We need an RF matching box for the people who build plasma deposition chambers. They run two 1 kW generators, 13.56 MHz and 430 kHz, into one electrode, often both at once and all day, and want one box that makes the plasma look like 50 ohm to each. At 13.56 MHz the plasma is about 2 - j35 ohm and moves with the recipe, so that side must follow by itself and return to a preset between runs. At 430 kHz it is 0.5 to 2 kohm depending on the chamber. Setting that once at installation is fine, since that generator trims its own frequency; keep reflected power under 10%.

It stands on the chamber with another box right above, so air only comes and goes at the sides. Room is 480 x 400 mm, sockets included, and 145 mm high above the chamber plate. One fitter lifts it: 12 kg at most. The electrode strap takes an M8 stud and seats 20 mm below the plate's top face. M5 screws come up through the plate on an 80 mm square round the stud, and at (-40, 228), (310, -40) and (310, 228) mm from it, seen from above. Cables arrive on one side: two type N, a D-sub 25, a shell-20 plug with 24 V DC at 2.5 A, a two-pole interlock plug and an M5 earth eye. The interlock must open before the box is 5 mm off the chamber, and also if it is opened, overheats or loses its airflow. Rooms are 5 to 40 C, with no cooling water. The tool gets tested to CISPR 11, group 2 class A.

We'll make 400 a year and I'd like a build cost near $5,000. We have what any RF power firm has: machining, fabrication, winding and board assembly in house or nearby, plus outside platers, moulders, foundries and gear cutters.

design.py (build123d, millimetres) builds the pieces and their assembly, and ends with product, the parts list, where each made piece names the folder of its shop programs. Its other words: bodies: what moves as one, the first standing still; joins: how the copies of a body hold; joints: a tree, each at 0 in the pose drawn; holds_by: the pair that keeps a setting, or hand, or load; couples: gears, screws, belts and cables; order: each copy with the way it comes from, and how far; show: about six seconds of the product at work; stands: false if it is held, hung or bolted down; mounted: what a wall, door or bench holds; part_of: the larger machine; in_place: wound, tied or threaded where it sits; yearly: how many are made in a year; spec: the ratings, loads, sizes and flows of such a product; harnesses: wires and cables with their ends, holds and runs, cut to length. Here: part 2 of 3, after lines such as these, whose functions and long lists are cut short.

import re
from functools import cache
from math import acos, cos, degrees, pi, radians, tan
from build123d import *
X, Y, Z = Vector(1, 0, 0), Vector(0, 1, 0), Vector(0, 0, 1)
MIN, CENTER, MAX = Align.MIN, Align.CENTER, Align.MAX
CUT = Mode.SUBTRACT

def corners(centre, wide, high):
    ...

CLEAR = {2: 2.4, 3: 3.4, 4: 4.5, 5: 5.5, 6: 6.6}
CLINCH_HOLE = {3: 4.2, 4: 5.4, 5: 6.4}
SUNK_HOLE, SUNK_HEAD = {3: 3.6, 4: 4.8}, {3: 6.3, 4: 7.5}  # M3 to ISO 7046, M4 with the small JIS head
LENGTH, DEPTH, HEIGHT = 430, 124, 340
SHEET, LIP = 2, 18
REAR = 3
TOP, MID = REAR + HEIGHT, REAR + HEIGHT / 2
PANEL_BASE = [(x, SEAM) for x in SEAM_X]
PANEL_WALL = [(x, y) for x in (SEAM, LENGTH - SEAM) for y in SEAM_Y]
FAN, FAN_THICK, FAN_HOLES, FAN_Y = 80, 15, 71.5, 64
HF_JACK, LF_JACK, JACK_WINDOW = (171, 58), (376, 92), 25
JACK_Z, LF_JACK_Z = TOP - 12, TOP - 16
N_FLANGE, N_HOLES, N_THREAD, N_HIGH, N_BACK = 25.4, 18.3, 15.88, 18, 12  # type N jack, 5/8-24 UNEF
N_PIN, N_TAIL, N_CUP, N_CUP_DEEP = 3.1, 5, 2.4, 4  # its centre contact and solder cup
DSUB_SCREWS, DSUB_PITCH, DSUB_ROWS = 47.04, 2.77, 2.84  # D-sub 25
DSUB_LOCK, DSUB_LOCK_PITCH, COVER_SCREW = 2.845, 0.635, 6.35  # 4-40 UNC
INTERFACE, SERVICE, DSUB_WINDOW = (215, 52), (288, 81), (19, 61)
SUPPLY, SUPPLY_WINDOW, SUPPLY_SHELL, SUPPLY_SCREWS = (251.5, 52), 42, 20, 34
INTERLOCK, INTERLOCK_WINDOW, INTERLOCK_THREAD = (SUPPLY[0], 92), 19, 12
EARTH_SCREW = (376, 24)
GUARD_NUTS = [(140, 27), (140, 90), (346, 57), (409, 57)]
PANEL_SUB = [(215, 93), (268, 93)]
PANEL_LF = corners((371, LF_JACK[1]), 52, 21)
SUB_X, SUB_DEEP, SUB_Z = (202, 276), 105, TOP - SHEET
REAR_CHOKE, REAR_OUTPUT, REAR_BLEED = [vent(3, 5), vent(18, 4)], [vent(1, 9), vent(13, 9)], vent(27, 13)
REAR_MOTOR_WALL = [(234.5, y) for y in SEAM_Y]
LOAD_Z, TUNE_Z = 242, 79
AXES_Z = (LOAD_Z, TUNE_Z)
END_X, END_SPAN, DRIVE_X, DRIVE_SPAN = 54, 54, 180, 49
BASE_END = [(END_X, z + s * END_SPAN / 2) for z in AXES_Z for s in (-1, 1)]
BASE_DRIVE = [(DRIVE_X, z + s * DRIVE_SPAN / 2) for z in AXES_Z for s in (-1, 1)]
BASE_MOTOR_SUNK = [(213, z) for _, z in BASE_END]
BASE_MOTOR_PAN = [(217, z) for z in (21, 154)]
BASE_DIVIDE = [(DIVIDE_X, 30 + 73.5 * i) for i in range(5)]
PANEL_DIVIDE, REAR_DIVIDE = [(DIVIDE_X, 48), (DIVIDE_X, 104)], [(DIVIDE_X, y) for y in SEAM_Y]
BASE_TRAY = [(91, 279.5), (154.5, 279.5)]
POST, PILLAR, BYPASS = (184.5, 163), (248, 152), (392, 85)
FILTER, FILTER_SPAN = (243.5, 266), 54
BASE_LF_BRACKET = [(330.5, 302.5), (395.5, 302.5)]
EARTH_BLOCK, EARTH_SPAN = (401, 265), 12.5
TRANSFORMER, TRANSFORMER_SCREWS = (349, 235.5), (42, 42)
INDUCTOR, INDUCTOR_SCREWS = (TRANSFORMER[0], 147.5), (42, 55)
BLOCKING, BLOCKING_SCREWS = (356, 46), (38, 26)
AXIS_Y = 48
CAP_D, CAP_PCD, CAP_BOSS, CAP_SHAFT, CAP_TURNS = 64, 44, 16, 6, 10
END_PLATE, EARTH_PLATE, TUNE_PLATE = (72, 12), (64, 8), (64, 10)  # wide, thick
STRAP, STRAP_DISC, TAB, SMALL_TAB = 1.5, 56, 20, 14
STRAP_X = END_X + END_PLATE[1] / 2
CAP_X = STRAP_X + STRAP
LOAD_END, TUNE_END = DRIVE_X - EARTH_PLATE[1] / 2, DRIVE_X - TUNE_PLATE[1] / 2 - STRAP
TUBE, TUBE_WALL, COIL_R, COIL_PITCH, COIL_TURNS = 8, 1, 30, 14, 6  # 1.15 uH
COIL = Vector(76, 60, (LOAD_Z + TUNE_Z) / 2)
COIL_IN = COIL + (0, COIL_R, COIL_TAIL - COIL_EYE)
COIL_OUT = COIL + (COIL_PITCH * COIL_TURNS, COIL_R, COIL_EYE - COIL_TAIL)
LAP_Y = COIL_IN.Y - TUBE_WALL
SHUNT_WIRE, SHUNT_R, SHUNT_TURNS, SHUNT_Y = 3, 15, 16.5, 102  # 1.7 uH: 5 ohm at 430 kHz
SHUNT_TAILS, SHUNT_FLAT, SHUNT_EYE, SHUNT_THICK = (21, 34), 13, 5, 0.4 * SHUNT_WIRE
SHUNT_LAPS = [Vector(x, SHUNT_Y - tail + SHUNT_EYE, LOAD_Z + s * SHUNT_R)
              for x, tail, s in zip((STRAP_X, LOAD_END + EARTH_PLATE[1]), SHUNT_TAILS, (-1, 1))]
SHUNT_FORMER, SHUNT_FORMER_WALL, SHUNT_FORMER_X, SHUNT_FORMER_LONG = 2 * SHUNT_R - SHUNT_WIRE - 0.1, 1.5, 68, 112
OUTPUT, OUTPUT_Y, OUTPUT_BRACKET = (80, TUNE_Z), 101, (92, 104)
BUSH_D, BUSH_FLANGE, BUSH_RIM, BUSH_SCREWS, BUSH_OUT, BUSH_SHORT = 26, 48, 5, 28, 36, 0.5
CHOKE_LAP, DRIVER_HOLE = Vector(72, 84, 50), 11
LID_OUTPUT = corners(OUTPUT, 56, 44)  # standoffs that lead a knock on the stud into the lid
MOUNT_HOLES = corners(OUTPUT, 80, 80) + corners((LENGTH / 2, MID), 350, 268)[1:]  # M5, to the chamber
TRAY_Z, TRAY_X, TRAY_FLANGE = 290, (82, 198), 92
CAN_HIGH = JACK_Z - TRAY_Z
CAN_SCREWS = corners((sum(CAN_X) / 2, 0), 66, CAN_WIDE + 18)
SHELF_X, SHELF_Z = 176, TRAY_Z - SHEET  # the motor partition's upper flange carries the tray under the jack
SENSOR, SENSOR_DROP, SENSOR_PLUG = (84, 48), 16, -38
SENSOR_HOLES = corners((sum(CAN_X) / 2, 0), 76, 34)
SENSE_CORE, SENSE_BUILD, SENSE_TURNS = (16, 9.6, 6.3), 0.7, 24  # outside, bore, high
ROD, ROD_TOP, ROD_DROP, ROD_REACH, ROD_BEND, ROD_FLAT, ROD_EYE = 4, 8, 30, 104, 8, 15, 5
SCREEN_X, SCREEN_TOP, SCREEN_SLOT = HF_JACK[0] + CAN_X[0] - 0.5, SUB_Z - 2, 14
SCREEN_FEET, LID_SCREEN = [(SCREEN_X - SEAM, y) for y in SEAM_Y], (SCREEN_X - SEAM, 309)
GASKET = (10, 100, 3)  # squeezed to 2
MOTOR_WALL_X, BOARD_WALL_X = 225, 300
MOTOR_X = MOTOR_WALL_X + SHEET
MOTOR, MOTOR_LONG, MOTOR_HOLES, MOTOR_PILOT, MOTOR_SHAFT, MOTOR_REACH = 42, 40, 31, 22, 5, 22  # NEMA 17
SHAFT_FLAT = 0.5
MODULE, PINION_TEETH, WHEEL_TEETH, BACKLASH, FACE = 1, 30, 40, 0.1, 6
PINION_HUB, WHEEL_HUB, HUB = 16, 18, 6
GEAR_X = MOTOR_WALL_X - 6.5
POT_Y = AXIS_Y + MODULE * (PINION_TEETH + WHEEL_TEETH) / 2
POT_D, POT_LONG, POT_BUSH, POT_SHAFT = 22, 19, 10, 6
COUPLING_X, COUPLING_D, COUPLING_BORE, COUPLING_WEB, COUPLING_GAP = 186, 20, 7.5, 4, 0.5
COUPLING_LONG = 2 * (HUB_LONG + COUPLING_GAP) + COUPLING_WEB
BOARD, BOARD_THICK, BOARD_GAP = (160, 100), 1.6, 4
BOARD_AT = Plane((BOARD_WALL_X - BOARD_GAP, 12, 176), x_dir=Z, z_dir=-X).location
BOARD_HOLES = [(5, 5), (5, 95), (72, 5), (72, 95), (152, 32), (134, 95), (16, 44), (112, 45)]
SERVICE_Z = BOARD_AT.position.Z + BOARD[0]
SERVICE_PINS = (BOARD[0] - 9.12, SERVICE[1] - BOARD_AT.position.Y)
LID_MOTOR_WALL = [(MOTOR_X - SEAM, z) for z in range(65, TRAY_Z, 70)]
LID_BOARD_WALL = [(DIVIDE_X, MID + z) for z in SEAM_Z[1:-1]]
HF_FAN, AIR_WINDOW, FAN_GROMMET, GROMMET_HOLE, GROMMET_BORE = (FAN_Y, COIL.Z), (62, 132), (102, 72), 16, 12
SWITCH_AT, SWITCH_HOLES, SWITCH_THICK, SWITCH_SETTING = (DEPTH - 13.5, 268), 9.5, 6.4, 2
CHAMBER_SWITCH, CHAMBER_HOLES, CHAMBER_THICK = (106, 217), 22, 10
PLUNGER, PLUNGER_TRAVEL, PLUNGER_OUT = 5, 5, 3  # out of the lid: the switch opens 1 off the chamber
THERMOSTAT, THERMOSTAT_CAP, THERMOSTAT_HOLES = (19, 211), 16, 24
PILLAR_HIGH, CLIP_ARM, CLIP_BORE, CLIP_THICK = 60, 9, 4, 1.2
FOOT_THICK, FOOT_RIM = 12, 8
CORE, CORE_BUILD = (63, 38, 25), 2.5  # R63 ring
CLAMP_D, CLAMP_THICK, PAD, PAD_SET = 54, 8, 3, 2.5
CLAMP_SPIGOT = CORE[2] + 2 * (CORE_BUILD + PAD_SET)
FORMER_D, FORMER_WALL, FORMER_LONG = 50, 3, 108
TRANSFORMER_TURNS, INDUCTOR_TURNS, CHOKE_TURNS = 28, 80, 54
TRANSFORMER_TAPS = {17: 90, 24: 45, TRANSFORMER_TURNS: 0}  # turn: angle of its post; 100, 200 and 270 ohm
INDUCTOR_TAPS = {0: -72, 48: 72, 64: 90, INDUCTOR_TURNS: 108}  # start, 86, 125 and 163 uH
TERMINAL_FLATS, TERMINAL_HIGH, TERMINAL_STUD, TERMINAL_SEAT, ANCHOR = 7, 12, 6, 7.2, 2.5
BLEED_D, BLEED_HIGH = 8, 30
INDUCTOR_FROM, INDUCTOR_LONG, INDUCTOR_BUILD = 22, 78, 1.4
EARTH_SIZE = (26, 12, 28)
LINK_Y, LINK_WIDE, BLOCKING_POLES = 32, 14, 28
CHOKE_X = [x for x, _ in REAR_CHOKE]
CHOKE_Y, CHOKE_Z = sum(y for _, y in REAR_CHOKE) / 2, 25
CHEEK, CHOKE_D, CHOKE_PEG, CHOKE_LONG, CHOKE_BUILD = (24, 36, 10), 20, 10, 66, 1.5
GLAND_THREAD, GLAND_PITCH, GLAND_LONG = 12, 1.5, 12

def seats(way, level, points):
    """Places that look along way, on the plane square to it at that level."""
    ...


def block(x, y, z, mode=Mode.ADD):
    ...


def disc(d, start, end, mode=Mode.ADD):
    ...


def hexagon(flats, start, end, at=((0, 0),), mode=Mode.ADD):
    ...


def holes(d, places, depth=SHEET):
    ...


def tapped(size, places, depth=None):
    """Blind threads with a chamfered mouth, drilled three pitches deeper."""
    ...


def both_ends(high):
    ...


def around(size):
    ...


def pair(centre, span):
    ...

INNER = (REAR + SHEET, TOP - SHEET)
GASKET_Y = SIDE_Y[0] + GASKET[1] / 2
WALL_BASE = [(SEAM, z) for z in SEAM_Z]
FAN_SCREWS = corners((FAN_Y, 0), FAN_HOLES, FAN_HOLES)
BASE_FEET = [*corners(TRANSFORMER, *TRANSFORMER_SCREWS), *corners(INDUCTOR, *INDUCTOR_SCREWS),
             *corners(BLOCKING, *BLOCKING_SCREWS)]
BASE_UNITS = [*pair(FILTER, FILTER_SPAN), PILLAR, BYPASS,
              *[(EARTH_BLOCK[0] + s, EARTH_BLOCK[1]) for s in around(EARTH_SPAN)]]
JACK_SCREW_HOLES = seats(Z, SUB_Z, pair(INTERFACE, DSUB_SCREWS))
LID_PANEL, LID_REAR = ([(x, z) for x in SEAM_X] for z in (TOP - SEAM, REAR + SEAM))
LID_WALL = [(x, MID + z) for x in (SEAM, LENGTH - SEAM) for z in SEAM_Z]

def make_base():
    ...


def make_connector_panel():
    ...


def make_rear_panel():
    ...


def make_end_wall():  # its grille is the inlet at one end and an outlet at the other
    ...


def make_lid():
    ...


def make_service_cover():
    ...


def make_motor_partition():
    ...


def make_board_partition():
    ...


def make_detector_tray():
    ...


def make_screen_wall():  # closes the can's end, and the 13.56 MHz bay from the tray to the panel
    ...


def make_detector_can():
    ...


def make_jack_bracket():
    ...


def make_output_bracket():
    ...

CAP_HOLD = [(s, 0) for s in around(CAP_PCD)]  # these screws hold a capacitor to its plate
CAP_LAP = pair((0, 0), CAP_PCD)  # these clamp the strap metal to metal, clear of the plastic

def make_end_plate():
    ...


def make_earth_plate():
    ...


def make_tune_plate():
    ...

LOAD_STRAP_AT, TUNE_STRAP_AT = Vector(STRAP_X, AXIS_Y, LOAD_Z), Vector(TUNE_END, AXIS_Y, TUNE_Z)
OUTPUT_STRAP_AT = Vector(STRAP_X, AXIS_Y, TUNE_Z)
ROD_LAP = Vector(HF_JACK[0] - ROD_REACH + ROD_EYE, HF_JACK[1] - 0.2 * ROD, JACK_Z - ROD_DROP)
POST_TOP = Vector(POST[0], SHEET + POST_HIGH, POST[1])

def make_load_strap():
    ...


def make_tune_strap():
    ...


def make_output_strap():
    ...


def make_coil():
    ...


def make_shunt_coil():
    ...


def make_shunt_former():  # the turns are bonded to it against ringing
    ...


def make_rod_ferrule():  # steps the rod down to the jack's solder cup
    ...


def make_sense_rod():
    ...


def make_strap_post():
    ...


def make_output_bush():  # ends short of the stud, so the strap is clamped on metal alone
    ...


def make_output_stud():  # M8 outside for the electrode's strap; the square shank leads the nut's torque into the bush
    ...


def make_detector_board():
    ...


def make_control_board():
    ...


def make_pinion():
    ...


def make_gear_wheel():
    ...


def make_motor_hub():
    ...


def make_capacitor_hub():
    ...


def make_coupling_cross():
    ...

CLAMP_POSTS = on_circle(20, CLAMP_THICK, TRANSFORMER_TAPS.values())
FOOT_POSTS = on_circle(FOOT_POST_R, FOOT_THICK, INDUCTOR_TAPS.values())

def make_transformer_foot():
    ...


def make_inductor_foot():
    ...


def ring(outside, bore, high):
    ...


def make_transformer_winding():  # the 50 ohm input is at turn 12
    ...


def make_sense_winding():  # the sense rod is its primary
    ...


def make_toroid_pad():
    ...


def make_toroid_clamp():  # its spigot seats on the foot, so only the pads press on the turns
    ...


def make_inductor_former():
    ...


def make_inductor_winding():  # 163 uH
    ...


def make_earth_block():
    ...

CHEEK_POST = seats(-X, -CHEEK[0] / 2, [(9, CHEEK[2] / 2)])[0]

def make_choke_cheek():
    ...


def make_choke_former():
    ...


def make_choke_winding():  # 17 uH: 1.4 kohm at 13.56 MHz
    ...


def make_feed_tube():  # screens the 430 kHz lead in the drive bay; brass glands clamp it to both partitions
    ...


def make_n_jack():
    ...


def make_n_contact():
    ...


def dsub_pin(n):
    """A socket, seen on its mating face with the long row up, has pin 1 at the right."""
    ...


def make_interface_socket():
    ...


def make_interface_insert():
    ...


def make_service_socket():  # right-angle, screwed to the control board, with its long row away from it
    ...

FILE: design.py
def make_jack_screw():
    with BuildPart() as screw:
        hexagon(4.75, 0, 5.8)
        disc(3, -7.5, 0)
        disc(DSUB_LOCK, 1, 5.8, CUT)
    return screw.part


def make_supply_socket():
    with BuildPart() as socket:
        with BuildSketch() as outline:
            Polygon((0, -25), (20, 0), (0, 25), (-20, 0))
            fillet(outline.vertices().group_by(Axis.X)[1], 5.5)
            Rectangle(24, 41, mode=Mode.INTERSECT)
            Circle(16)
        extrude(amount=4)
        for d, top in ((28, 9), (25, 14), (SUPPLY_SHELL, 21)):
            disc(d, 4, top)
            fillet(socket.edges().sort_by(Axis.Z)[-1], 1)
        disc(SUPPLY_SHELL, -10, 0)
        disc(17, 13, 21, CUT)
        block(around(2), (7.5, 9), (13, 20))
        with Locations((0, 0), *PolarLocations(5, 6).local_locations):
            disc(1.6, -14, 19)
        holes(CLEAR[3], pair((0, 0), SUPPLY_SCREWS), 4)
    return socket.part


def make_interlock_socket():
    with BuildPart() as socket:
        disc(17, 0, 4)
        chamfer(socket.edges().sort_by(Axis.Z)[-1], 0.8)
        disc(14, 4, 12)
        disc(INTERLOCK_THREAD, -10, 0)
        disc(12, 5, 12, CUT)
        Hole(9 / 2)
    return socket.part


def make_interlock_insert():
    with BuildPart() as insert:
        disc(12, 5, 11.5)
        disc(9, -10, 5)
        disc(10.5, -11, -10)
        with Locations(*pair((0, 0), 4)):
            disc(1.3, 6, 12, CUT)
            disc(1.6, -14, -10)
    return insert.part


def make_vacuum_capacitor(long):  # drive end at z = 0
    with BuildPart() as capacitor:
        disc(CAP_D - 4, 0, long)
        fillet(capacitor.edges().filter_by(GeomType.CIRCLE), 2)
        disc(CAP_D, 40, long - 25)
        disc(CAP_BOSS, -8, 0)
        disc(CAP_SHAFT + 0.05, -8, 10, CUT)
        with Locations(*CAP_HOLD, *CAP_LAP):
            disc(4, 0, 10, CUT)
            disc(4, long - 10, long, CUT)
    return capacitor.part


def make_shaft(d, inside, reach, flat):
    """A unit's shaft, with a flat toward +x."""
    with BuildPart() as shaft:
        disc(d, -inside, reach)
        block((d / 2 - SHAFT_FLAT, d), around(d), (reach - flat, reach), CUT)
    return shaft.part


def make_motor():
    with BuildPart() as motor:
        block(around(MOTOR), around(MOTOR), (-MOTOR_LONG, 0))
        chamfer(motor.edges().filter_by(Axis.Z), 4)
        disc(MOTOR_PILOT, 0, 2)
        disc(MOTOR_SHAFT + 0.05, -30, 2, CUT)
        holes(3, corners((0, 0), MOTOR_HOLES, MOTOR_HOLES), 5)
    return motor.part


def make_potentiometer():
    with BuildPart() as pot:
        disc(POT_D, -POT_LONG, 0)
        disc(POT_BUSH, 0, 8)
        disc(POT_SHAFT + 0.05, -10, 8, CUT)
        with GridLocations(5, 0, 3, 1):
            block(around(2), around(0.6), (-POT_LONG - 4, -POT_LONG))
    return pot.part


@cache
def make_fan():
    with BuildPart() as fan:
        with BuildSketch():
            RectangleRounded(FAN, FAN, 4)
            Circle(FAN / 2 - 2, mode=CUT)
        extrude(amount=FAN_THICK)
        with BuildSketch(Plane.XY.offset(FAN_THICK)):
            Circle(16)
            Rectangle(FAN - 2, 4)
            Rectangle(4, FAN - 2)
        extrude(amount=-3)
        disc(8, 5, FAN_THICK)
        holes(CLEAR[4], corners((0, 0), FAN_HOLES, FAN_HOLES), FAN_THICK)
    return fan.part


@cache
def make_fan_rotor():
    with BuildPart() as rotor:
        disc(32, 2, FAN_THICK - 4)
        with PolarLocations(25, 7), Locations((0, 0, FAN_THICK / 2 - 1)):
            Box(23, 15, 1.2, rotation=(30, 0, 0))
        disc(8.05, 5, FAN_THICK, CUT)
    return rotor.part


def make_lid_switch():  # one piece with its roller lever, which the screwed-on lid holds pressed
    with BuildPart() as switch:
        block(around(20), (-3, 7), (0, SWITCH_THICK))
        with BuildSketch(Plane.XY.offset(1.2)):
            Polygon((-9, 7), (-6, 7), (8, 10.5), (8, 11.3), align=None)
            with Locations((8, DEPTH - SWITCH_AT[0] - 2.4)):
                Circle(2.4)
        extrude(amount=4)
        with GridLocations(8, 0, 3, 1):
            block(around(0.6), (-6.5, -3), (2, 4.4))
        holes(CLEAR[2], [(s, 0) for s in around(SWITCH_HOLES)], SWITCH_THICK)
    return switch.part


PLUNGER_SEAT = seats(Y, 0, [(0, CHAMBER_THICK / 2)])[0]


def make_chamber_switch():
    with BuildPart() as switch:
        block(around(28), (-4, 12), (0, CHAMBER_THICK))
        with GridLocations(8, 0, 2, 1):
            block(around(0.6), (-8, -4), (3, 7))
        with Locations(PLUNGER_SEAT):
            disc(PLUNGER + 0.1, 0, 12, CUT)
        holes(3.2, [(s, 0) for s in around(CHAMBER_HOLES)], CHAMBER_THICK)
    return switch.part


def make_chamber_plunger():  # stands out of the lid until the chamber pushes it flush
    with BuildPart() as plunger:
        disc(PLUNGER, PLUNGER_TRAVEL, DEPTH + SHEET + PLUNGER_OUT - CHAMBER_SWITCH[0])
        fillet(plunger.edges().sort_by(Axis.Z)[-1], 1.5)
    return plunger.part


def make_thermostat():  # its earthed cap stands in the air of the 13.56 MHz bay, its lugs outside
    with BuildPart() as thermostat:
        with BuildSketch():
            SlotCenterToCenter(THERMOSTAT_HOLES, 7)
            Circle(THERMOSTAT_CAP / 2 + 1.5)
        extrude(amount=0.8)
        disc(THERMOSTAT_CAP, -8, 6)
        with GridLocations(10, 0, 2, 1):
            block(around(0.6), around(4), (6, 12))
        holes(CLEAR[3], [(s, 0) for s in around(THERMOSTAT_HOLES)])
    return thermostat.part


def make_bleed_resistor():  # drains the electrode's self-bias with a time constant of 0.05 s
    with BuildPart() as resistor:
        disc(BLEED_D, 0, BLEED_HIGH)
        disc(1.6, BLEED_HIGH, BLEED_HIGH + 4)
        tapped(3, seats(-Z, 0, [(0, 0)]))
    return resistor.part


@cache
def make_terminal_post():  # a tail is soldered to its side, and a ring screwed on its top
    with BuildPart() as post:
        hexagon(TERMINAL_FLATS, 0, TERMINAL_HIGH)
        disc(4, -TERMINAL_STUD, 0)
        disc(4, 2, TERMINAL_HIGH, CUT)
    return post.part


FILTER_HIGH, FILTER_LUGS = 20, corners((0, -18), 12, 18)


def make_supply_filter():
    with BuildPart() as can:
        with BuildSketch():
            RectangleRounded(26, FILTER_SPAN + 12, 3)
        extrude(amount=FILTER_HIGH)
        with Locations(*FILTER_LUGS):
            disc(2, FILTER_HIGH, FILTER_HIGH + 5)
        tapped(4, seats(-Z, 0, pair((0, 0), FILTER_SPAN)))
    return can.part


def make_blocking_capacitor():
    with BuildPart() as capacitor:
        with BuildSketch():
            RectangleRounded(BLOCKING_SCREWS[0] + 12, BLOCKING_SCREWS[1] + 12, 5)
        extrude(amount=LINK_Y - SHEET - 4)
        with GridLocations(BLOCKING_POLES, 0, 2, 1):
            disc(12, 20, LINK_Y - SHEET)
            disc(4, 20, LINK_Y - SHEET, CUT)
        holes(4, corners((0, 0), *BLOCKING_SCREWS), 10)
    return capacitor.part


def make_bypass_capacitor():
    high = LINK_Y - SHEET
    with BuildPart() as capacitor:
        disc(30, 4, high - 4)
        fillet(capacitor.edges().filter_by(GeomType.CIRCLE), 3)
        disc(12, 0, high)
        tapped(4, both_ends(high))
    return capacitor.part


def make_pillar():  # carries the clip of the tune drive's wires
    with BuildPart() as pillar:
        hexagon(8, 0, PILLAR_HIGH)
        tapped(4, both_ends(PILLAR_HIGH))
    return pillar.part


def make_cable_clip():
    with BuildPart() as clip:
        block((-5, CLIP_ARM), around(10), (0, CLIP_THICK))
        with Locations(*seats(Y, 0, [(CLIP_ARM, CLIP_BORE / 2 + CLIP_THICK)])):
            Cylinder(CLIP_BORE / 2 + CLIP_THICK, 10)
            Hole(CLIP_BORE / 2)
        Hole(CLEAR[4] / 2)
    return clip.part


def make_gland():
    with BuildPart() as gland:
        disc(GLAND_THREAD, -GLAND_LONG, 6)
        hexagon(15, 0, 3.5)
        disc(16.8, 5.5, 22)
        fillet(gland.edges().sort_by(Axis.Z)[-1], 3)
        Hole(3.8 / 2)
        disc(8, -GLAND_LONG, 10, CUT)
    return gland.part


def make_grommet():
    with BuildPart() as grommet:
        disc(GROMMET_HOLE, 0, SHEET)
        disc(GROMMET_HOLE + 2.5, -1.5, 0)
        disc(GROMMET_HOLE + 2.5, SHEET, SHEET + 1.5)
        Hole(GROMMET_BORE / 2)
    return grommet.part


@cache
def make_tie_mount():
    with BuildPart() as mount:
        block(around(13), around(13), (0, 1))
        block(around(7), around(4), (1, 4))
        block(around(4), around(4), (1, 2.8), CUT)
    return mount.part


# ---------------------------------------------------------------- standard parts

def cross_recess(size, top):
    for turn in (0, 90):
        with BuildSketch(Plane.XZ.rotated((0, 0, turn))) as wing:
            Polygon((-0.5 * size, top), (0, top - 0.6 * size), (0.5 * size, top), align=None)
        extrude(wing.sketch, 0.12 * size, both=True, mode=CUT)


@cache
def make_pan_screw(size, long):
    head, high = {2: (4, 1.6), DSUB_LOCK: (5.6, 2), 3: (5.6, 2.4), 4: (8, 3.1), 5: (9.5, 3.7)}[size]
    with BuildPart() as screw:
        disc(head, 0, high)
        fillet(screw.edges().sort_by(Axis.Z)[-1], 0.55 * high)
        disc(size, -long, 0)
        cross_recess(size, high)
    return screw.part


@cache
def make_sunk_screw(size, long):
    head = SUNK_HEAD[size]
    with BuildPart() as screw:
        Cone(size / 2, head / 2, (head - size) / 2, align=(CENTER, CENTER, MAX))
        disc(size, -long, 0)
        cross_recess(size, 0)
    return screw.part


@cache
def make_socket_screw(size, long):
    head, key = {3: (5.5, 2.5), 4: (7, 3), 5: (8.5, 4)}[size]
    with BuildPart() as screw:
        disc(head, 0, size)
        disc(size, -long, 0)
        hexagon(key, 0.45 * size, size, mode=CUT)
    return screw.part


def make_hexagon_screw():  # M6x16
    with BuildPart() as screw:
        hexagon(10, 0, 4)
        disc(6, -16, 0)
    return screw.part


@cache
def make_set_screw():
    with BuildPart() as screw:
        disc(3, -6, 0)
        chamfer(screw.edges().sort_by(Axis.Z)[0], 0.35)
        hexagon(1.5, -2, 0, mode=CUT)
    return screw.part


@cache
def make_nut(size, flats, high, collar=0):
    with BuildPart() as nut:
        hexagon(flats, 0, high)
        disc(flats - 0.4, 0, high + collar)
        Hole(size / 2)
    return nut.part


@cache
def make_press_nut(size):
    body, high = {3: (6.3, 1.5), 4: (7.9, 2), 5: (8.7, 2)}[size]
    with BuildPart() as nut:
        disc(body, 0, high)
        disc(CLINCH_HOLE[size], -0.9, 0)
        Hole(size / 2)
    return nut.part


# Outside, bore, thickness. Conical and serrated washers are drawn pressed flat
WASHERS = {"Washer M3": (7, 3.2, 0.5), "Washer M4": (9, 4.3, 0.8), "Washer M5": (10, 5.3, 1),
           "Wide washer M4": (12, 4.3, 1), "Wide washer M5": (15, 5.3, 1.2), "Wide washer M6": (18, 6.4, 1.6),
           "Conical washer M3": (7, 3.2, 0.6), "Conical washer M4": (9, 4.3, 1), "Conical washer M5": (11, 5.3, 1.2),
           "Conical washer M6": (14, 6.4, 1.5), "Serrated washer M12": (20.5, 13, 1), "Plastic washer": (10, 3.2, 0.6)}
PLAIN, SPRUNG, WIDE_SPRUNG = ["Washer"], ["Washer", "Conical washer"], ["Wide washer", "Conical washer"]


@cache
def make_washer(name):
    return ring(*WASHERS[name])


# ---------------------------------------------------------------- places

WALLS_AT = [Pos(0, 0, MID), Pos(LENGTH, 0, MID) * Rot(0, 180, 0)]
FANS_AT = [seats(-X, MOTOR_X + FAN_THICK, [HF_FAN])[0], WALLS_AT[1] * seats(X, SHEET, [(FAN_Y, 0)])[0]]
JACKS_AT = [Pos(*HF_JACK, JACK_Z), Pos(*LF_JACK, LF_JACK_Z)]
SENSOR_AT = JACKS_AT[0] * Pos(0, 0, -SENSOR_DROP) * Rot(180, 0, 0)
SENSE_AT = SENSOR_AT * Pos(0, 0, BOARD_THICK + SENSE_BUILD)
CORE_Y = SHEET + FOOT_THICK + PAD_SET + CORE_BUILD
CLAMP_Y = SHEET + FOOT_THICK + CLAMP_SPIGOT
CLIP_AT = seats(Y, SHEET + PILLAR_HIGH, [PILLAR])[0]
SWITCH_PLACE = seats(-X, MOTOR_X + SWITCH_THICK, [SWITCH_AT])[0]
CHAMBER_PLACE = seats(-X, MOTOR_X + CHAMBER_THICK, [CHAMBER_SWITCH])[0]
THERMOSTAT_PLACE = seats(X, MOTOR_X, [THERMOSTAT])[0]
CHOKE_MID = sum(CHOKE_X) / 2
CHEEKS_AT = [Plane((x - s * CHEEK[2] / 2, CHOKE_Y, CHOKE_Z), x_dir=Y * s, z_dir=X * s).location
             for x, s in zip(CHOKE_X, (1, -1))]
POLES = [(BLOCKING[0] + s, BLOCKING[1]) for s in around(BLOCKING_POLES)]
LINK = Vector(BYPASS) - Vector(POLES[1])


def make_link_strap():  # from the blocking to the bypass capacitor
    with BuildPart() as strap:
        with BuildSketch(), Locations((LINK.length / 2, 0)):
            SlotCenterToCenter(LINK.length, LINK_WIDE)
        extrude(amount=STRAP)
        holes(CLEAR[4], [(0, 0), (LINK.length, 0)])
    return strap.part


def on_base(at, y=SHEET):
    return seats(Y, y, [at])[0]


def on_axes(x, way=-X, y=AXIS_Y):
    """One place on the load drive and one on the tune drive."""
    return seats(way, x, [(y, z) for z in AXES_Z])


def on_feed(x, way=X):
    return seats(way, x, [(CHOKE_Y, CHOKE_Z)])[0]


def spread(places, points, z=0):
    return [place * Pos(*point, z) for place in places for point in points]


def on_flat(x, shaft, way=Z, y=AXIS_Y):
    """Set screws, 6 long, with their tips on the flats of both drives."""
    return [Plane(Vector(x, y, z) + way * (shaft / 2 - SHAFT_FLAT + 6), z_dir=way).location for z in AXES_Z]


# ---------------------------------------------------------------- fastenings

PLACES, SETS, PRESSED = {}, {}, {}  # piece: places; set: layers of (copy, place); host: (copy, place)


def copies(piece, places):
    start = len(PLACES.setdefault(piece, []))
    PLACES[piece] += places
    return [(f"{piece}-{start + i + 1}", place) for i, place in enumerate(places)]


def press(host, piece, places):
    PRESSED.setdefault(host, []).extend(copies(piece, places))


def behind(places, grip):
    return [place * Pos(0, 0, -grip) * Rot(180, 0, 0) for place in places]


def screws(name, head, size, long, places, nuts_in=None, grip=2 * SHEET, washers=()):
    """A set of screws on their seats, over washers, into press nuts of another piece if one is named."""
    lift = 0
    for washer in (f"{kind} M{size}" for kind in washers):
        fastener(name, washer, spread(places, [(0, 0)], lift))
        lift += WASHERS[washer][2]
    fastener(name, f"{head} screw M{size}x{long}", spread(places, [(0, 0)], lift))
    if nuts_in:
        press(nuts_in, f"Press nut M{size}", behind(places, grip))


def fastener(name, piece, places):
    SETS.setdefault(name, []).append(copies(piece, places))


# Case seams
for name, way, level, groups in (
        ("panel", Z, TOP, {"Base-1": PANEL_BASE + PANEL_SUB, "End wall-1": PANEL_WALL[:2], "End wall-2": PANEL_WALL[2:],
                           "Board partition-1": PANEL_DIVIDE, None: PANEL_LF}),
        ("rear", -Z, REAR, {"Base-1": PANEL_BASE, "Motor partition-1": REAR_MOTOR_WALL, "Board partition-1": REAR_DIVIDE}),
        ("walls", -Z, REAR, {"End wall-1": PANEL_WALL[:2], "End wall-2": PANEL_WALL[2:]}),
        ("lid", Y, DEPTH + SHEET, {"Connector panel-1": LID_PANEL, "Rear panel-1": LID_REAR,
                                   "End wall-1": LID_WALL[:5], "End wall-2": LID_WALL[5:],
                                   "Motor partition-1": LID_MOTOR_WALL, "Board partition-1": LID_BOARD_WALL,
                                   "Detector tray-1": BASE_TRAY, "Screen wall-1": [LID_SCREEN], None: LID_OUTPUT})):
    for host, points in groups.items():
        screws(name, "Sunk", 3, 8, seats(way, level, points), host)
screws("walls", "Sunk", 3, 8, [wall * p for wall in WALLS_AT for p in seats(-X, 0, WALL_BASE)], "Base-1")
screws("bleed", "Sunk", 3, 8, seats(-Z, REAR, [REAR_BLEED]))
press("Output bracket-1", "Standoff M3x25", seats(Y, OUTPUT_Y - SHEET, LID_OUTPUT))
press("Connector panel-1", "Press nut M4", seats(-Z, SUB_Z, GUARD_NUTS))
press("Lid-1", "Press nut M5", seats(-Y, DEPTH, MOUNT_HOLES))
screws("earth", "Pan", 5, 8, seats(Z, TOP, [EARTH_SCREW]), "Connector panel-1", SHEET, 3 * PLAIN)
fastener("cover", "Cover screw", seats(Z, TOP + SHEET, pair(SERVICE, DSUB_SCREWS)))
fan_seats = [WALLS_AT[1] * p for p in seats(-X, 0, FAN_SCREWS)]
screws("fan 2", "Sunk", 4, 25, fan_seats)
fastener("fan 2", "Lock nut M4", behind(fan_seats, SHEET + FAN_THICK))

# Through the base
screws("capacitors", "Pan", 5, 14, seats(-Y, 0, BASE_END), washers=PLAIN)
screws("capacitors", "Sunk", 3, 10, seats(-Y, 0, BASE_DRIVE))
screws("post", "Pan", 5, 14, seats(-Y, 0, [POST]), washers=PLAIN)
screws("motor partition", "Sunk", 4, 10, seats(-Y, 0, BASE_MOTOR_SUNK), "Motor partition-1")
screws("motor partition", "Pan", 4, 8, seats(-Y, 0, BASE_MOTOR_PAN), "Motor partition-1")
screws("board partition", "Pan", 4, 8, seats(-Y, 0, BASE_DIVIDE), "Board partition-1")
screws("tray", "Pan", 4, 8, seats(-Y, 0, BASE_TRAY), "Detector tray-1", washers=PLAIN)
screws("jack bracket", "Sunk", 4, 10, seats(-Y, 0, BASE_LF_BRACKET), "Jack bracket-1")
screws("units", "Sunk", 4, 10, seats(-Y, 0, BASE_UNITS))
screws("units", "Pan", 4, 10, seats(-Y, 0, BASE_FEET))

# Through the rear panel's vents
screws("output bracket", "Pan", 3, 8, seats(-Z, REAR, REAR_OUTPUT), "Output bracket-1", washers=PLAIN)
fastener("choke", "Plastic washer", seats(-Z, REAR, REAR_CHOKE))
fastener("choke", "Plastic screw", seats(-Z, REAR - WASHERS["Plastic washer"][2], REAR_CHOKE))

# Sockets and boards
for name, jack, host in zip(("hf jack", "lf jack"), JACKS_AT, ("Detector can-1", "Jack bracket-1")):
    screws(name, "Pan", 3, 6, spread([jack], corners((0, 0), N_HOLES, N_HOLES), 2), host)
screws("sockets", "Pan", 3, 10, seats(Z, SUB_Z + 4, pair(SUPPLY, SUPPLY_SCREWS)), "Base-1", 4 + SHEET)
fastener("sockets", "Jack screw", seats(Z, SUB_Z + 1, pair(INTERFACE, DSUB_SCREWS)))
fastener("sockets", "Long nut", behind(JACK_SCREW_HOLES, SHEET))
fastener("sockets", "Nut M12", seats(-Z, SUB_Z - SHEET, [INTERLOCK]))
press("Jack bracket-1", "Standoff M3x16", seats(Z, LF_JACK_Z - SHEET, PANEL_LF))
press("Detector can-1", "Standoff M3x16", spread([SENSOR_AT], SENSOR_HOLES, -SENSOR_DROP))
press("Board partition-1", "Standoff M3x6", spread([BOARD_AT], BOARD_HOLES, -BOARD_GAP - SHEET))
screws("detector board", "Pan", 3, 6, spread([SENSOR_AT], SENSOR_HOLES, BOARD_THICK))
# A hexagon key reaches these in the built unit; the board then slides 20 toward the rear and lifts out alone.
screws("control board", "Socket", 3, 6, spread([BOARD_AT], BOARD_HOLES, BOARD_THICK))
screws("service socket", "Pan", 3, 6, behind(spread([BOARD_AT], pair(SERVICE_PINS, DSUB_SCREWS)), 0))
screws("screen", "Pan", 3, 6, seats(-Z, SHELF_Z, SCREEN_FEET), "Screen wall-1")
screws("can", "Pan", 3, 6, spread(JACKS_AT[:1], CAN_SCREWS[:2], SHEET - CAN_HIGH), "Detector tray-1")
screws("shelf", "Pan", 3, 8, spread(JACKS_AT[:1], CAN_SCREWS[2:], SHEET - CAN_HIGH), "Motor partition-1", 3 * SHEET)
screws("clip", "Pan", 4, 8, spread([CLIP_AT], [(0, 0)], CLIP_THICK), washers=PLAIN)

# On the partitions
screws("switches", "Pan", 2, 12, seats(X, MOTOR_X + SWITCH_THICK, pair(SWITCH_AT, SWITCH_HOLES)))
fastener("switches", "Nut M2", seats(-X, MOTOR_WALL_X, pair(SWITCH_AT, SWITCH_HOLES)))
for name, size, long, thick, points in (("switches", 3, 16, CHAMBER_THICK, pair(CHAMBER_SWITCH, CHAMBER_HOLES)),
                                        ("switches", 3, 6, 0.8, pair(THERMOSTAT, THERMOSTAT_HOLES)),
                                        ("fan 1", 4, 20, FAN_THICK, corners(HF_FAN, FAN_HOLES, FAN_HOLES))):
    screws(name, "Socket", size, long, seats(X, MOTOR_X + thick, points), "Motor partition-1", thick + SHEET)
GLAND_SEATS = [on_feed(MOTOR_WALL_X, -X), on_feed(BOARD_WALL_X + SHEET)]
GLANDS_AT = spread(GLAND_SEATS, [(0, 0)], WASHERS["Serrated washer M12"][2])
fastener("glands", "Serrated washer M12", GLAND_SEATS)
fastener("glands", "Gland", GLANDS_AT)

# Capacitors and drives
for name, outer, lap in zip(("load", "tune"), on_axes(STRAP_X - END_PLATE[1]), on_axes(STRAP_X)):
    screws(f"{name} lap", "Pan", 4, 10, spread([lap], CAP_LAP), washers=SPRUNG)
    screws(f"{name} end", "Pan", 4, 20, spread([outer], CAP_HOLD), washers=PLAIN)
screws("load drive", "Pan", 4, 16, spread(on_axes(LOAD_END + EARTH_PLATE[1], X)[:1], CAP_HOLD + CAP_LAP), washers=SPRUNG)
screws("tune lap", "Pan", 4, 10, spread(on_axes(TUNE_END + STRAP, X)[1:], CAP_LAP), washers=SPRUNG)
screws("tune drive", "Pan", 4, 20, spread(on_axes(DRIVE_X + TUNE_PLATE[1] / 2, X)[1:], CAP_HOLD), washers=PLAIN)
screws("motors", "Socket", 3, 6, spread(on_axes(MOTOR_WALL_X), corners((0, 0), MOTOR_HOLES, MOTOR_HOLES)))
fastener("pots", "Nut M10", on_axes(MOTOR_WALL_X, y=POT_Y))
fastener("pinions", "Set screw", on_flat(GEAR_X + HUB / 2, MOTOR_SHAFT))
fastener("couplings", "Set screw", on_flat(COUPLING_X + COUPLING_LONG - COUPLING_BORE / 2, MOTOR_SHAFT))
for name, place in zip(("load", "tune"), on_flat(COUPLING_X + COUPLING_BORE / 2, CAP_SHAFT, Y)):
    fastener(f"{name} hub", "Set screw", [place])
fastener("wheels", "Set screw", on_flat(GEAR_X - FACE - HUB / 2, POT_SHAFT, y=POT_Y))

# RF laps and terminals: conical washers keep the contact force as the copper settles
for eye, host in ((COIL_IN, "Load strap-1"), (COIL_OUT, "Tune strap-1")):
    screws("coil", "Pan", 4, 10, seats(Y, LAP_Y + 2 * TUBE_WALL, [(eye.X, eye.Z)]), host, 2 * TUBE_WALL + STRAP, WIDE_SPRUNG)
screws("shunt", "Pan", 3, 6, [Plane(SHUNT_LAPS[0] - X * SHUNT_THICK, Z, -X).location], "Load strap-1", SHUNT_THICK + STRAP, SPRUNG)
screws("shunt", "Pan", 3, 8, [Plane(SHUNT_LAPS[1] + X * SHUNT_THICK, Z, X).location], washers=SPRUNG)
screws("rod", "Pan", 3, 8, seats(Y, ROD_LAP.Y + 0.4 * ROD, [(ROD_LAP.X, ROD_LAP.Z)]), washers=SPRUNG)
fastener("rod", "Washer M3", seats(-Y, ROD_LAP.Y - STRAP, [(ROD_LAP.X, ROD_LAP.Z)]))
fastener("rod", "Nut M3", seats(-Y, ROD_LAP.Y - STRAP - WASHERS["Washer M3"][2], [(ROD_LAP.X, ROD_LAP.Z)]))
screws("strap", "Pan", 5, 14, seats(Y, POST_TOP.Y + STRAP, [POST]), washers=PLAIN)
screws("bush", "Pan", 3, 10, seats(Y, OUTPUT_Y + BUSH_RIM, corners(OUTPUT, BUSH_SCREWS, BUSH_SCREWS)),
       "Output bracket-1", BUSH_RIM + SHEET, SPRUNG)
screws("stud", "Hexagon", 6, 16, seats(-Y, LAP_Y - STRAP, [OUTPUT]), washers=WIDE_SPRUNG)
screws("clamp", "Socket", 5, 55, seats(Y, CLAMP_Y + CLAMP_THICK, [TRANSFORMER]), washers=WIDE_SPRUNG)
POSTS = {"transformer": [on_base(TRANSFORMER, CLAMP_Y) * p for p in CLAMP_POSTS],
         "inductor": [on_base(INDUCTOR) * p for p in FOOT_POSTS], "feed": [CHEEKS_AT[1] * CHEEK_POST]}
for name, places in POSTS.items():
    fastener(name, "Terminal post", places)
RATIO_POSTS, SERIES_POSTS = dict(zip(TRANSFORMER_TAPS, SETS["transformer"][0])), dict(zip(INDUCTOR_TAPS, SETS["inductor"][0]))
FEED_POST = SETS["feed"][0][0]
# The links stand on the taps for 1.2 kohm.
LINKED = {"ratio": RATIO_POSTS[24], "start": SERIES_POSTS[0], "series": SERIES_POSTS[INDUCTOR_TURNS], "feed": FEED_POST}
TERMINALS = {"earth": ("Earth block-1", on_base(EARTH_BLOCK, SHEET + EARTH_SIZE[2])),
             "in": ("Blocking capacitor-1", on_base(POLES[0], LINK_Y)), "link": ("Link strap-1", on_base(POLES[1], LINK_Y + STRAP)),
             "output": ("Output strap-1", on_base((CHOKE_LAP.X, CHOKE_LAP.Z), CHOKE_LAP.Y)),
             **{name: (post, place * Pos(0, 0, TERMINAL_HIGH)) for name, (post, place) in LINKED.items()}}
press("Output strap-1", "Press nut M4", behind([TERMINALS["output"][1]], STRAP))
screws("link", "Pan", 4, 10, [on_base(BYPASS, LINK_Y + STRAP)], washers=SPRUNG)
screws("terminals", "Pan", 4, 10, [p for _, p in TERMINALS.values()], washers=SPRUNG)  # the rings lift these by 0.8

# ---------------------------------------------------------------- wiring

DETECTOR_NETS = "PRESENT AMPS VOLTS LEAD LAG GND"
INTERFACE_NETS = "MODE TUNE_IN LOAD_IN TUNE_OUT LOAD_OUT MATCHED GND COMMON"  # pins 1 to 8


def motor_nets(side):
    return " ".join(f"{side}_{phase}" for phase in ("A1", "A2", "B1", "B2"))


def pot_nets(side):
    return f"+5V {side}_POS GND"


def fan_nets(side):
    return f"{side}_24V {side}_RUN GND"


def loop_nets(i):
    """The loop's five gaps in turn: socket, lid switch, chamber switch, thermostat, relay."""
    return f"LOOP_{i} LOOP_{(i + 1) % 5}"


TIES = {name: (host, seats(way, level, [at])[0]) for name, host, way, level, at in (
    ("can", "Detector tray-1", Z, TRAY_Z, (170, 109)), ("wall", "End wall-2", -X, LENGTH - SHEET, (FAN_GROMMET[0], 60)),
    ("rear", "Rear panel-1", Z, INNER[0], (360, FAN_GROMMET[0])),
    ("grommet", "Board partition-1", -X, BOARD_WALL_X, (108, 95)), ("divide", "Board partition-1", -X, BOARD_WALL_X, (108, 155)))}
WIRED = f"Tie mount-{len(TIES)}"  # the step at which the control board is plugged up
TIE_GAP = 6


def ties(*names):
    """Cable ties on adhesive mounts."""
    return {n: {"tie": f"Tie mount-{i}", "at": (p * Pos(0, 0, TIE_GAP)).position, "along": p.x_axis.direction}
            for i, (n, (_, p)) in enumerate(TIES.items(), 1) if n in names}


def end(on, by, at, out, **more):
    return {"on": on, "by": by, "at": at, "out": out, **more}


def plug(ref, board="Control board-1"):
    return {"board": board, "ref": ref, "keyed": "marker sleeve and length", "after": WIRED}


def lugs(on, out, points):
    """Solder lugs, numbered from 1."""
    return end(on, "solder", sum(map(Vector, points), Vector()) / len(points), out, pins=dict(enumerate(points, 1)))


def harness(name, a, b, nets, size, colours, amps, via, holds=None, cover=None, after=WIRED, ends="ab"):
    """Wires from the pins of a to those of b, in their order; via gives free lengths, holds and points."""
    wires = [[net, f"{ends[0]}.{i}", f"{ends[1]}.{i}", f"{size} {colour}", amps]
             for i, (net, colour) in enumerate(zip(nets.split(), colours.split()), 1)]
    return {"name": name, "after": after, "ends": dict(zip(ends, (a, b))), "holds": holds or {}, "wires": wires,
            "runs": [{"via": [ends[0], *via, ends[1]], **({"cover": cover} if cover else {})}]}


def rf_lead(name, a, b, size, via, after="@rear panel", amps=2.3, holds=None):
    return harness(name, a, b, name.upper().replace(" ", "_"), size, "white", amps, via, holds, after=after)


def bundled(a, b):
    return {**a, "ends": a["ends"] | b["ends"], "runs": a["runs"] + b["runs"], "wires": a["wires"] + b["wires"]}


def terminal(name, out, **more):
    on, place = TERMINALS[name]
    return end(on, "ring M4", place.position, out, row=Y, **more)


def post_side(post, out):
    on, place = post
    return end(on, "solder", place.position + Y * TERMINAL_HIGH / 2 + out * (TERMINAL_FLATS / 2 + 0.5), out)


def transformer_lead(way):
    """A tail that rises from the ring's outer edge."""
    return end("Transformer winding-1", "lead", on_base(TRANSFORMER, CLAMP_Y - PAD_SET).position + way * (CORE[0] / 2), Y)


def transformer_tail(turn):
    way = RATIO_POSTS[turn][1].x_axis.direction
    return rf_lead(f"Transformer turn {turn}", transformer_lead(way), post_side(RATIO_POSTS[turn], way), TRANSFORMER_TAIL,
                   [22], RATIO_POSTS[turn][0])


def inductor_tail(turn, long):
    way, level = SERIES_POSTS[turn][1].x_axis.direction, 1 + (INDUCTOR_LONG - 2) * (1 - turn / INDUCTOR_TURNS)
    at = on_base(INDUCTOR, SHEET + INDUCTOR_FROM + level).position + way * (FORMER_D / 2 + INDUCTOR_BUILD)
    return rf_lead(f"Inductor turn {turn}", end("Inductor winding-1", "lead", at, way), post_side(SERIES_POSTS[turn], -way),
                   INDUCTOR_TAIL, [long], SERIES_POSTS[turn][0])


def choke_lead(side):
    return end("Choke winding-1", "lead", (CHOKE_MID + side * (CHOKE_LONG / 2 - 1), CHOKE_Y + CHOKE_D / 2 + CHOKE_BUILD, CHOKE_Z), Y)


def motor_leads(i, way):
    return end(f"Motor-{i}", "lead", Vector(MOTOR_X + MOTOR_LONG - 8, AXIS_Y, AXES_Z[i - 1]) + way * MOTOR / 2, way, row=Y, pitch=1.6)


def pot_lugs(i):
    return lugs(f"Potentiometer-{i}", X, [(MOTOR_X + POT_LONG + 4, POT_Y, AXES_Z[i - 1] + s) for s in (-5, 0, 5)])


def fan_leads(i, y, way):
    at = (FANS_AT[i - 1] * Pos(FAN / 2, 0, FAN_THICK - 4)).position
    return end(f"Fan-{i}", "lead", (at.X, y, at.Z), way, row=Y, pitch=1.6)


CLIP = {"clip": {"by": "Cable clip-1", "at": (CLIP_AT * Pos(CLIP_ARM, 0, CLIP_BORE / 2 + CLIP_THICK)).position,
                 "along": Z, "after": "Cable clip-1"}}
FILTER_PINS = [p.position for p in spread([on_base(FILTER)], FILTER_LUGS, FILTER_HIGH + 5)]
INTERFACE_PINS = [Vector(*INTERFACE, SUB_Z - 7) + dsub_pin(n) for n, _ in enumerate(INTERFACE_NETS.split(), 1)]
SENSE_LEADS = (SENSE_AT * Pos(-2, SENSE_CORE[0] / 2 + SENSE_BUILD, SENSE_CORE[2] - 1)).position
RING_START = on_base((TRANSFORMER[0] + CORE[0] / 2 + CORE_BUILD, TRANSFORMER[1]), CORE_Y + CORE[2] - 5).position
LOOP_LUGS = {"Interlock insert-1": (-Z, spread([Pos(*INTERLOCK, SUB_Z)], pair((0, 0), 4), -14)),
             "Lid switch-1": (-Y, spread([SWITCH_PLACE], [(-8, -6.5), (0, -6.5)], SWITCH_THICK / 2)),
             "Chamber switch-1": (-Y, spread([CHAMBER_PLACE], [(-4, -8), (4, -8)], CHAMBER_THICK / 2)),
             "Thermostat-1": (X, spread([THERMOSTAT_PLACE], [(-5, 0), (5, 0)], 12))}
GLANDS = {name: {"by": f"Gland-{i}", "at": (p * Pos(0, 0, 17)).position, "along": X}
          for i, (name, p) in enumerate(zip(("out", "in"), GLANDS_AT), 1)}

PHASES, POT_COLOURS, FAN_COLOURS = "black green red blue", "red white black", "red yellow black"
TRANSFORMER_TAIL, INDUCTOR_TAIL, CHOKE_TAIL = "AWG14 PTFE", "0.34 mm2 PTFE", "1 mm2 PTFE"
LINK_WIRE = "AWG14 silicone 5000 V"
# Every lug is soldered while its part lies open, before the partitions go in.
HARNESSES = [
    harness("Inlet", lugs("Supply socket-1", -Z, [(SUPPLY[0] + s, SUPPLY[1], SUB_Z - 14) for s in (-5, 5)]),
            lugs("Supply filter-1", Y, FILTER_PINS[::2]), "VIN GND", "AWG20", "red black", 2.5, [52], after="Supply filter-1"),
    harness("Supply", lugs("Supply filter-1", Y, FILTER_PINS[1::2]), plug("J1"), "VIN GND", "AWG20", "red black", 2.5, [55],
            after="Supply filter-1"),
    harness("Interface", lugs("Interface insert-1", -Z, INTERFACE_PINS), plug("J2"), INTERFACE_NETS,
            "AWG26", "grey violet blue yellow orange brown black white", 0.01, [95], after="Interface insert-1"),
    *[harness(f"{on[:-2]} loop", lugs(on, out, [p.position for p in pins]), plug(f"J{12 + i}"), loop_nets(i),
              "AWG24 PTFE", "yellow orange", 0.1, [long], cover="twisted", after=on)
      for i, ((on, (out, pins)), long) in enumerate(zip(LOOP_LUGS.items(), (65, 68, 68, 52)))],
    harness("Sense leads", end("Sense winding-1", "lead", SENSE_LEADS, -Y, row=X, pitch=2), {"board": "Detector board-1", "ref": "J3"},
            "I0 I180", "AWG26 PTFE", "white white", 0.2, [12], after="Detector board-1"),
    harness("Detector", plug("J1", "Detector board-1"), plug("J7"), DETECTOR_NETS, "AWG26", "red brown orange yellow blue black",
            0.01, [58, "can", 125], ties("can"), cover="twisted"),
    harness("Load motor", motor_leads(1, -Z), plug("J3"), motor_nets("LOAD"), "AWG24", PHASES, 1, [48]),
    harness("Load position", pot_lugs(1), plug("J5"), pot_nets("LOAD"), "AWG26", POT_COLOURS, 0.001, [52], after="Potentiometer-1"),
    bundled(harness("Tune motor", motor_leads(2, Z), plug("J4"), motor_nets("TUNE"), "AWG24", PHASES, 1, [58, "clip", 56], CLIP,
                    after="Potentiometer-2"),
            harness("Tune position", pot_lugs(2), plug("J6"), pot_nets("TUNE"), "AWG26", POT_COLOURS, 0.001, [88, "clip", 62], ends="cd")),
    harness("HF fan", fan_leads(1, 78, Z), plug("J8"), fan_nets("HF"), "AWG26", FAN_COLOURS, 0.13, [68], cover="twisted"),
    harness("LF fan", fan_leads(2, 92, -Z), plug("J9"), fan_nets("LF"), "AWG26", FAN_COLOURS, 0.13,
            [76, "wall", 88, "rear", 138, (BOARD_WALL_X + 1, *FAN_GROMMET), "grommet", 62, "divide", 62],
            ties("wall", "rear", "grommet", "divide"), cover="twisted"),
    *map(transformer_tail, TRANSFORMER_TAPS),
    *map(inductor_tail, INDUCTOR_TAPS, (100, 45, 28, 16)),
    rf_lead("LF input", end("N contact-2", "solder", (*LF_JACK, LF_JACK_Z - N_TAIL), -Z), transformer_lead(-X), TRANSFORMER_TAIL,
            [125], "@jack bracket", 4.5),
    rf_lead("LF return", end("Transformer winding-1", "lead", RING_START, X), terminal("earth", -Z), TRANSFORMER_TAIL, [31]),
    rf_lead("LF step up", terminal("ratio", X), terminal("start", X), LINK_WIRE, [80]),
    rf_lead("LF series", terminal("series", -Z), terminal("in", Z), LINK_WIRE, [42]),
    # The first ring is crimped on after threading; the feed then stays in its tube, whatever else comes out.
    rf_lead("LF feed", terminal("link", -Z, fitted_in_place=True), terminal("feed", X), LINK_WIRE,
            [70, "in", 113.5, "out", 58], holds=GLANDS),
    rf_lead("Choke start", choke_lead(1), post_side(FEED_POST, -X), CHOKE_TAIL, [19], FEED_POST[0]),
    rf_lead("LF output", choke_lead(-1), terminal("output", -Z), CHOKE_TAIL, [23]),
    rf_lead("Bleed", post_side(FEED_POST, -Z), end("Bleed resistor-1", "solder", (*REAR_BLEED, INNER[0] + BLEED_HIGH + 4), -X),
            "AWG22 silicone 5000 V", [80], "Bleed resistor-1", 0.001),
]

if __name__ == "__main__":
    assembly = Compound(children=[
        Location() * make_base(),  # Base-1
        Pos(0, 0, TOP) * make_connector_panel(),  # Connector panel-1
        Pos(0, 0, REAR) * make_rear_panel(),  # Rear panel-1
        *[p * make_end_wall() for p in WALLS_AT],  # End wall
        Pos(0, DEPTH, 0) * make_lid(),  # Lid-1
        Pos(*SERVICE, TOP) * make_service_cover(),  # Service cover-1
        Pos(MOTOR_WALL_X, 0, 0) * make_motor_partition(),  # Motor partition-1
        Pos(BOARD_WALL_X, 0, 0) * make_board_partition(),  # Board partition-1
        Pos(0, 0, TRAY_Z) * make_detector_tray(),  # Detector tray-1
        JACKS_AT[0] * make_detector_can(),  # Detector can-1
        Pos(0, 0, LF_JACK_Z) * make_jack_bracket(),  # Jack bracket-1
        Pos(OUTPUT[0], OUTPUT_Y, OUTPUT[1]) * make_output_bracket(),  # Output bracket-1
        Pos(SCREEN_X, 0, 0) * make_screen_wall(),  # Screen wall-1
        Pos(SCREEN_X + LIP / 2, GASKET_Y, SCREEN_TOP + GASKET[2] / 2) * Box(*GASKET),  # Screen gasket-1
        *[p * make_end_plate() for p in on_axes(STRAP_X)],  # End plate
        on_axes(DRIVE_X + EARTH_PLATE[1] / 2)[0] * make_earth_plate(),  # Earth plate-1
        on_axes(DRIVE_X + TUNE_PLATE[1] / 2)[1] * make_tune_plate(),  # Tune plate-1
        Pos(LOAD_STRAP_AT) * make_load_strap(),  # Load strap-1
        Pos(TUNE_STRAP_AT) * make_tune_strap(),  # Tune strap-1
        Pos(OUTPUT_STRAP_AT) * make_output_strap(),  # Output strap-1
        Pos(COIL) * make_coil(),  # Coil-1
        Pos(STRAP_X - SHUNT_THICK / 2, SHUNT_Y, LOAD_Z) * make_shunt_coil(),  # Shunt coil-1
        seats(X, SHUNT_FORMER_X, [(SHUNT_Y, LOAD_Z)])[0] * make_shunt_former(),  # Shunt former-1
        JACKS_AT[0] * make_rod_ferrule(),  # Rod ferrule-1
        JACKS_AT[0] * make_sense_rod(),  # Sense rod-1
        on_base(POST) * make_strap_post(),  # Strap post-1
        on_base(OUTPUT, OUTPUT_Y) * make_output_bush(),  # Output bush-1
        on_base(OUTPUT, OUTPUT_Y + BUSH_OUT) * make_output_stud(),  # Output stud-1
        SENSOR_AT * make_detector_board(),  # Detector board-1
        SENSE_AT * ring(*SENSE_CORE),  # Sense core-1
        SENSE_AT * make_sense_winding(),  # Sense winding-1
        BOARD_AT * make_control_board(),  # Control board-1
        *[p * make_pinion() for p in on_axes(GEAR_X - FACE, X)],  # Pinion
        *[p * make_gear_wheel() for p in on_axes(GEAR_X, y=POT_Y)],  # Gear wheel
        *[p * make_motor_hub() for p in on_axes(COUPLING_X + COUPLING_LONG)],  # Motor hub
        *[p * make_coupling_cross() for p in on_axes(COUPLING_X + COUPLING_LONG / 2)],  # Coupling cross
        *[p * Rot(0, 0, -90) * make_capacitor_hub() for p in on_axes(COUPLING_X, X)],  # Capacitor hub
        on_base(TRANSFORMER) * make_transformer_foot(),  # Transformer foot-1
        on_base(TRANSFORMER, CORE_Y) * ring(*CORE),  # Transformer core-1
        on_base(TRANSFORMER, CORE_Y) * Rot(0, 0, -90) * make_transformer_winding(),  # Transformer winding-1
        on_base(TRANSFORMER, CLAMP_Y) * make_toroid_clamp(),  # Toroid clamp-1
        *[on_base(TRANSFORMER, y) * make_toroid_pad() for y in (SHEET + FOOT_THICK, CLAMP_Y - PAD)],  # Toroid pad
        on_base(INDUCTOR) * make_inductor_foot(),  # Inductor foot-1
        on_base(INDUCTOR) * make_inductor_former(),  # Inductor former-1
        on_base(INDUCTOR, SHEET + INDUCTOR_FROM) * make_inductor_winding(),  # Inductor winding-1
        on_base(EARTH_BLOCK) * make_earth_block(),  # Earth block-1
        Plane(on_base(POLES[1], LINK_Y).position, (LINK.X, 0, LINK.Y), Y).location * make_link_strap(),  # Link strap-1
        *[p * make_choke_cheek() for p in CHEEKS_AT],  # Choke cheek
        on_feed(CHOKE_MID) * make_choke_former(),  # Choke former-1
        on_feed(CHOKE_MID - CHOKE_LONG / 2) * make_choke_winding(),  # Choke winding-1
        on_feed(MOTOR_X) * make_feed_tube(),  # Feed tube-1
        *[p * make_gland() for p in GLANDS_AT],  # Gland
        *[p * make_n_jack() for p in JACKS_AT],  # N jack
        *[p * ring(8.1, N_PIN, N_HIGH - 9.1) for p in JACKS_AT],  # N dielectric
        *[p * make_n_contact() for p in JACKS_AT],  # N contact
        Pos(*INTERFACE, SUB_Z) * make_interface_socket(),  # Interface socket-1
        Pos(*INTERFACE, SUB_Z) * make_interface_insert(),  # Interface insert-1
        Pos(*SERVICE, SERVICE_Z) * make_service_socket(),  # Service socket-1
        Pos(*SUPPLY, SUB_Z) * make_supply_socket(),  # Supply socket-1
        Pos(*INTERLOCK, SUB_Z) * make_interlock_socket(),  # Interlock socket-1
        Pos(*INTERLOCK, SUB_Z) * make_interlock_insert(),  # Interlock insert-1
        on_axes(LOAD_END)[0] * make_vacuum_capacitor(LOAD_END - CAP_X),  # Load capacitor-1
        on_axes(TUNE_END)[1] * make_vacuum_capacitor(TUNE_END - CAP_X),  # Tune capacitor-1
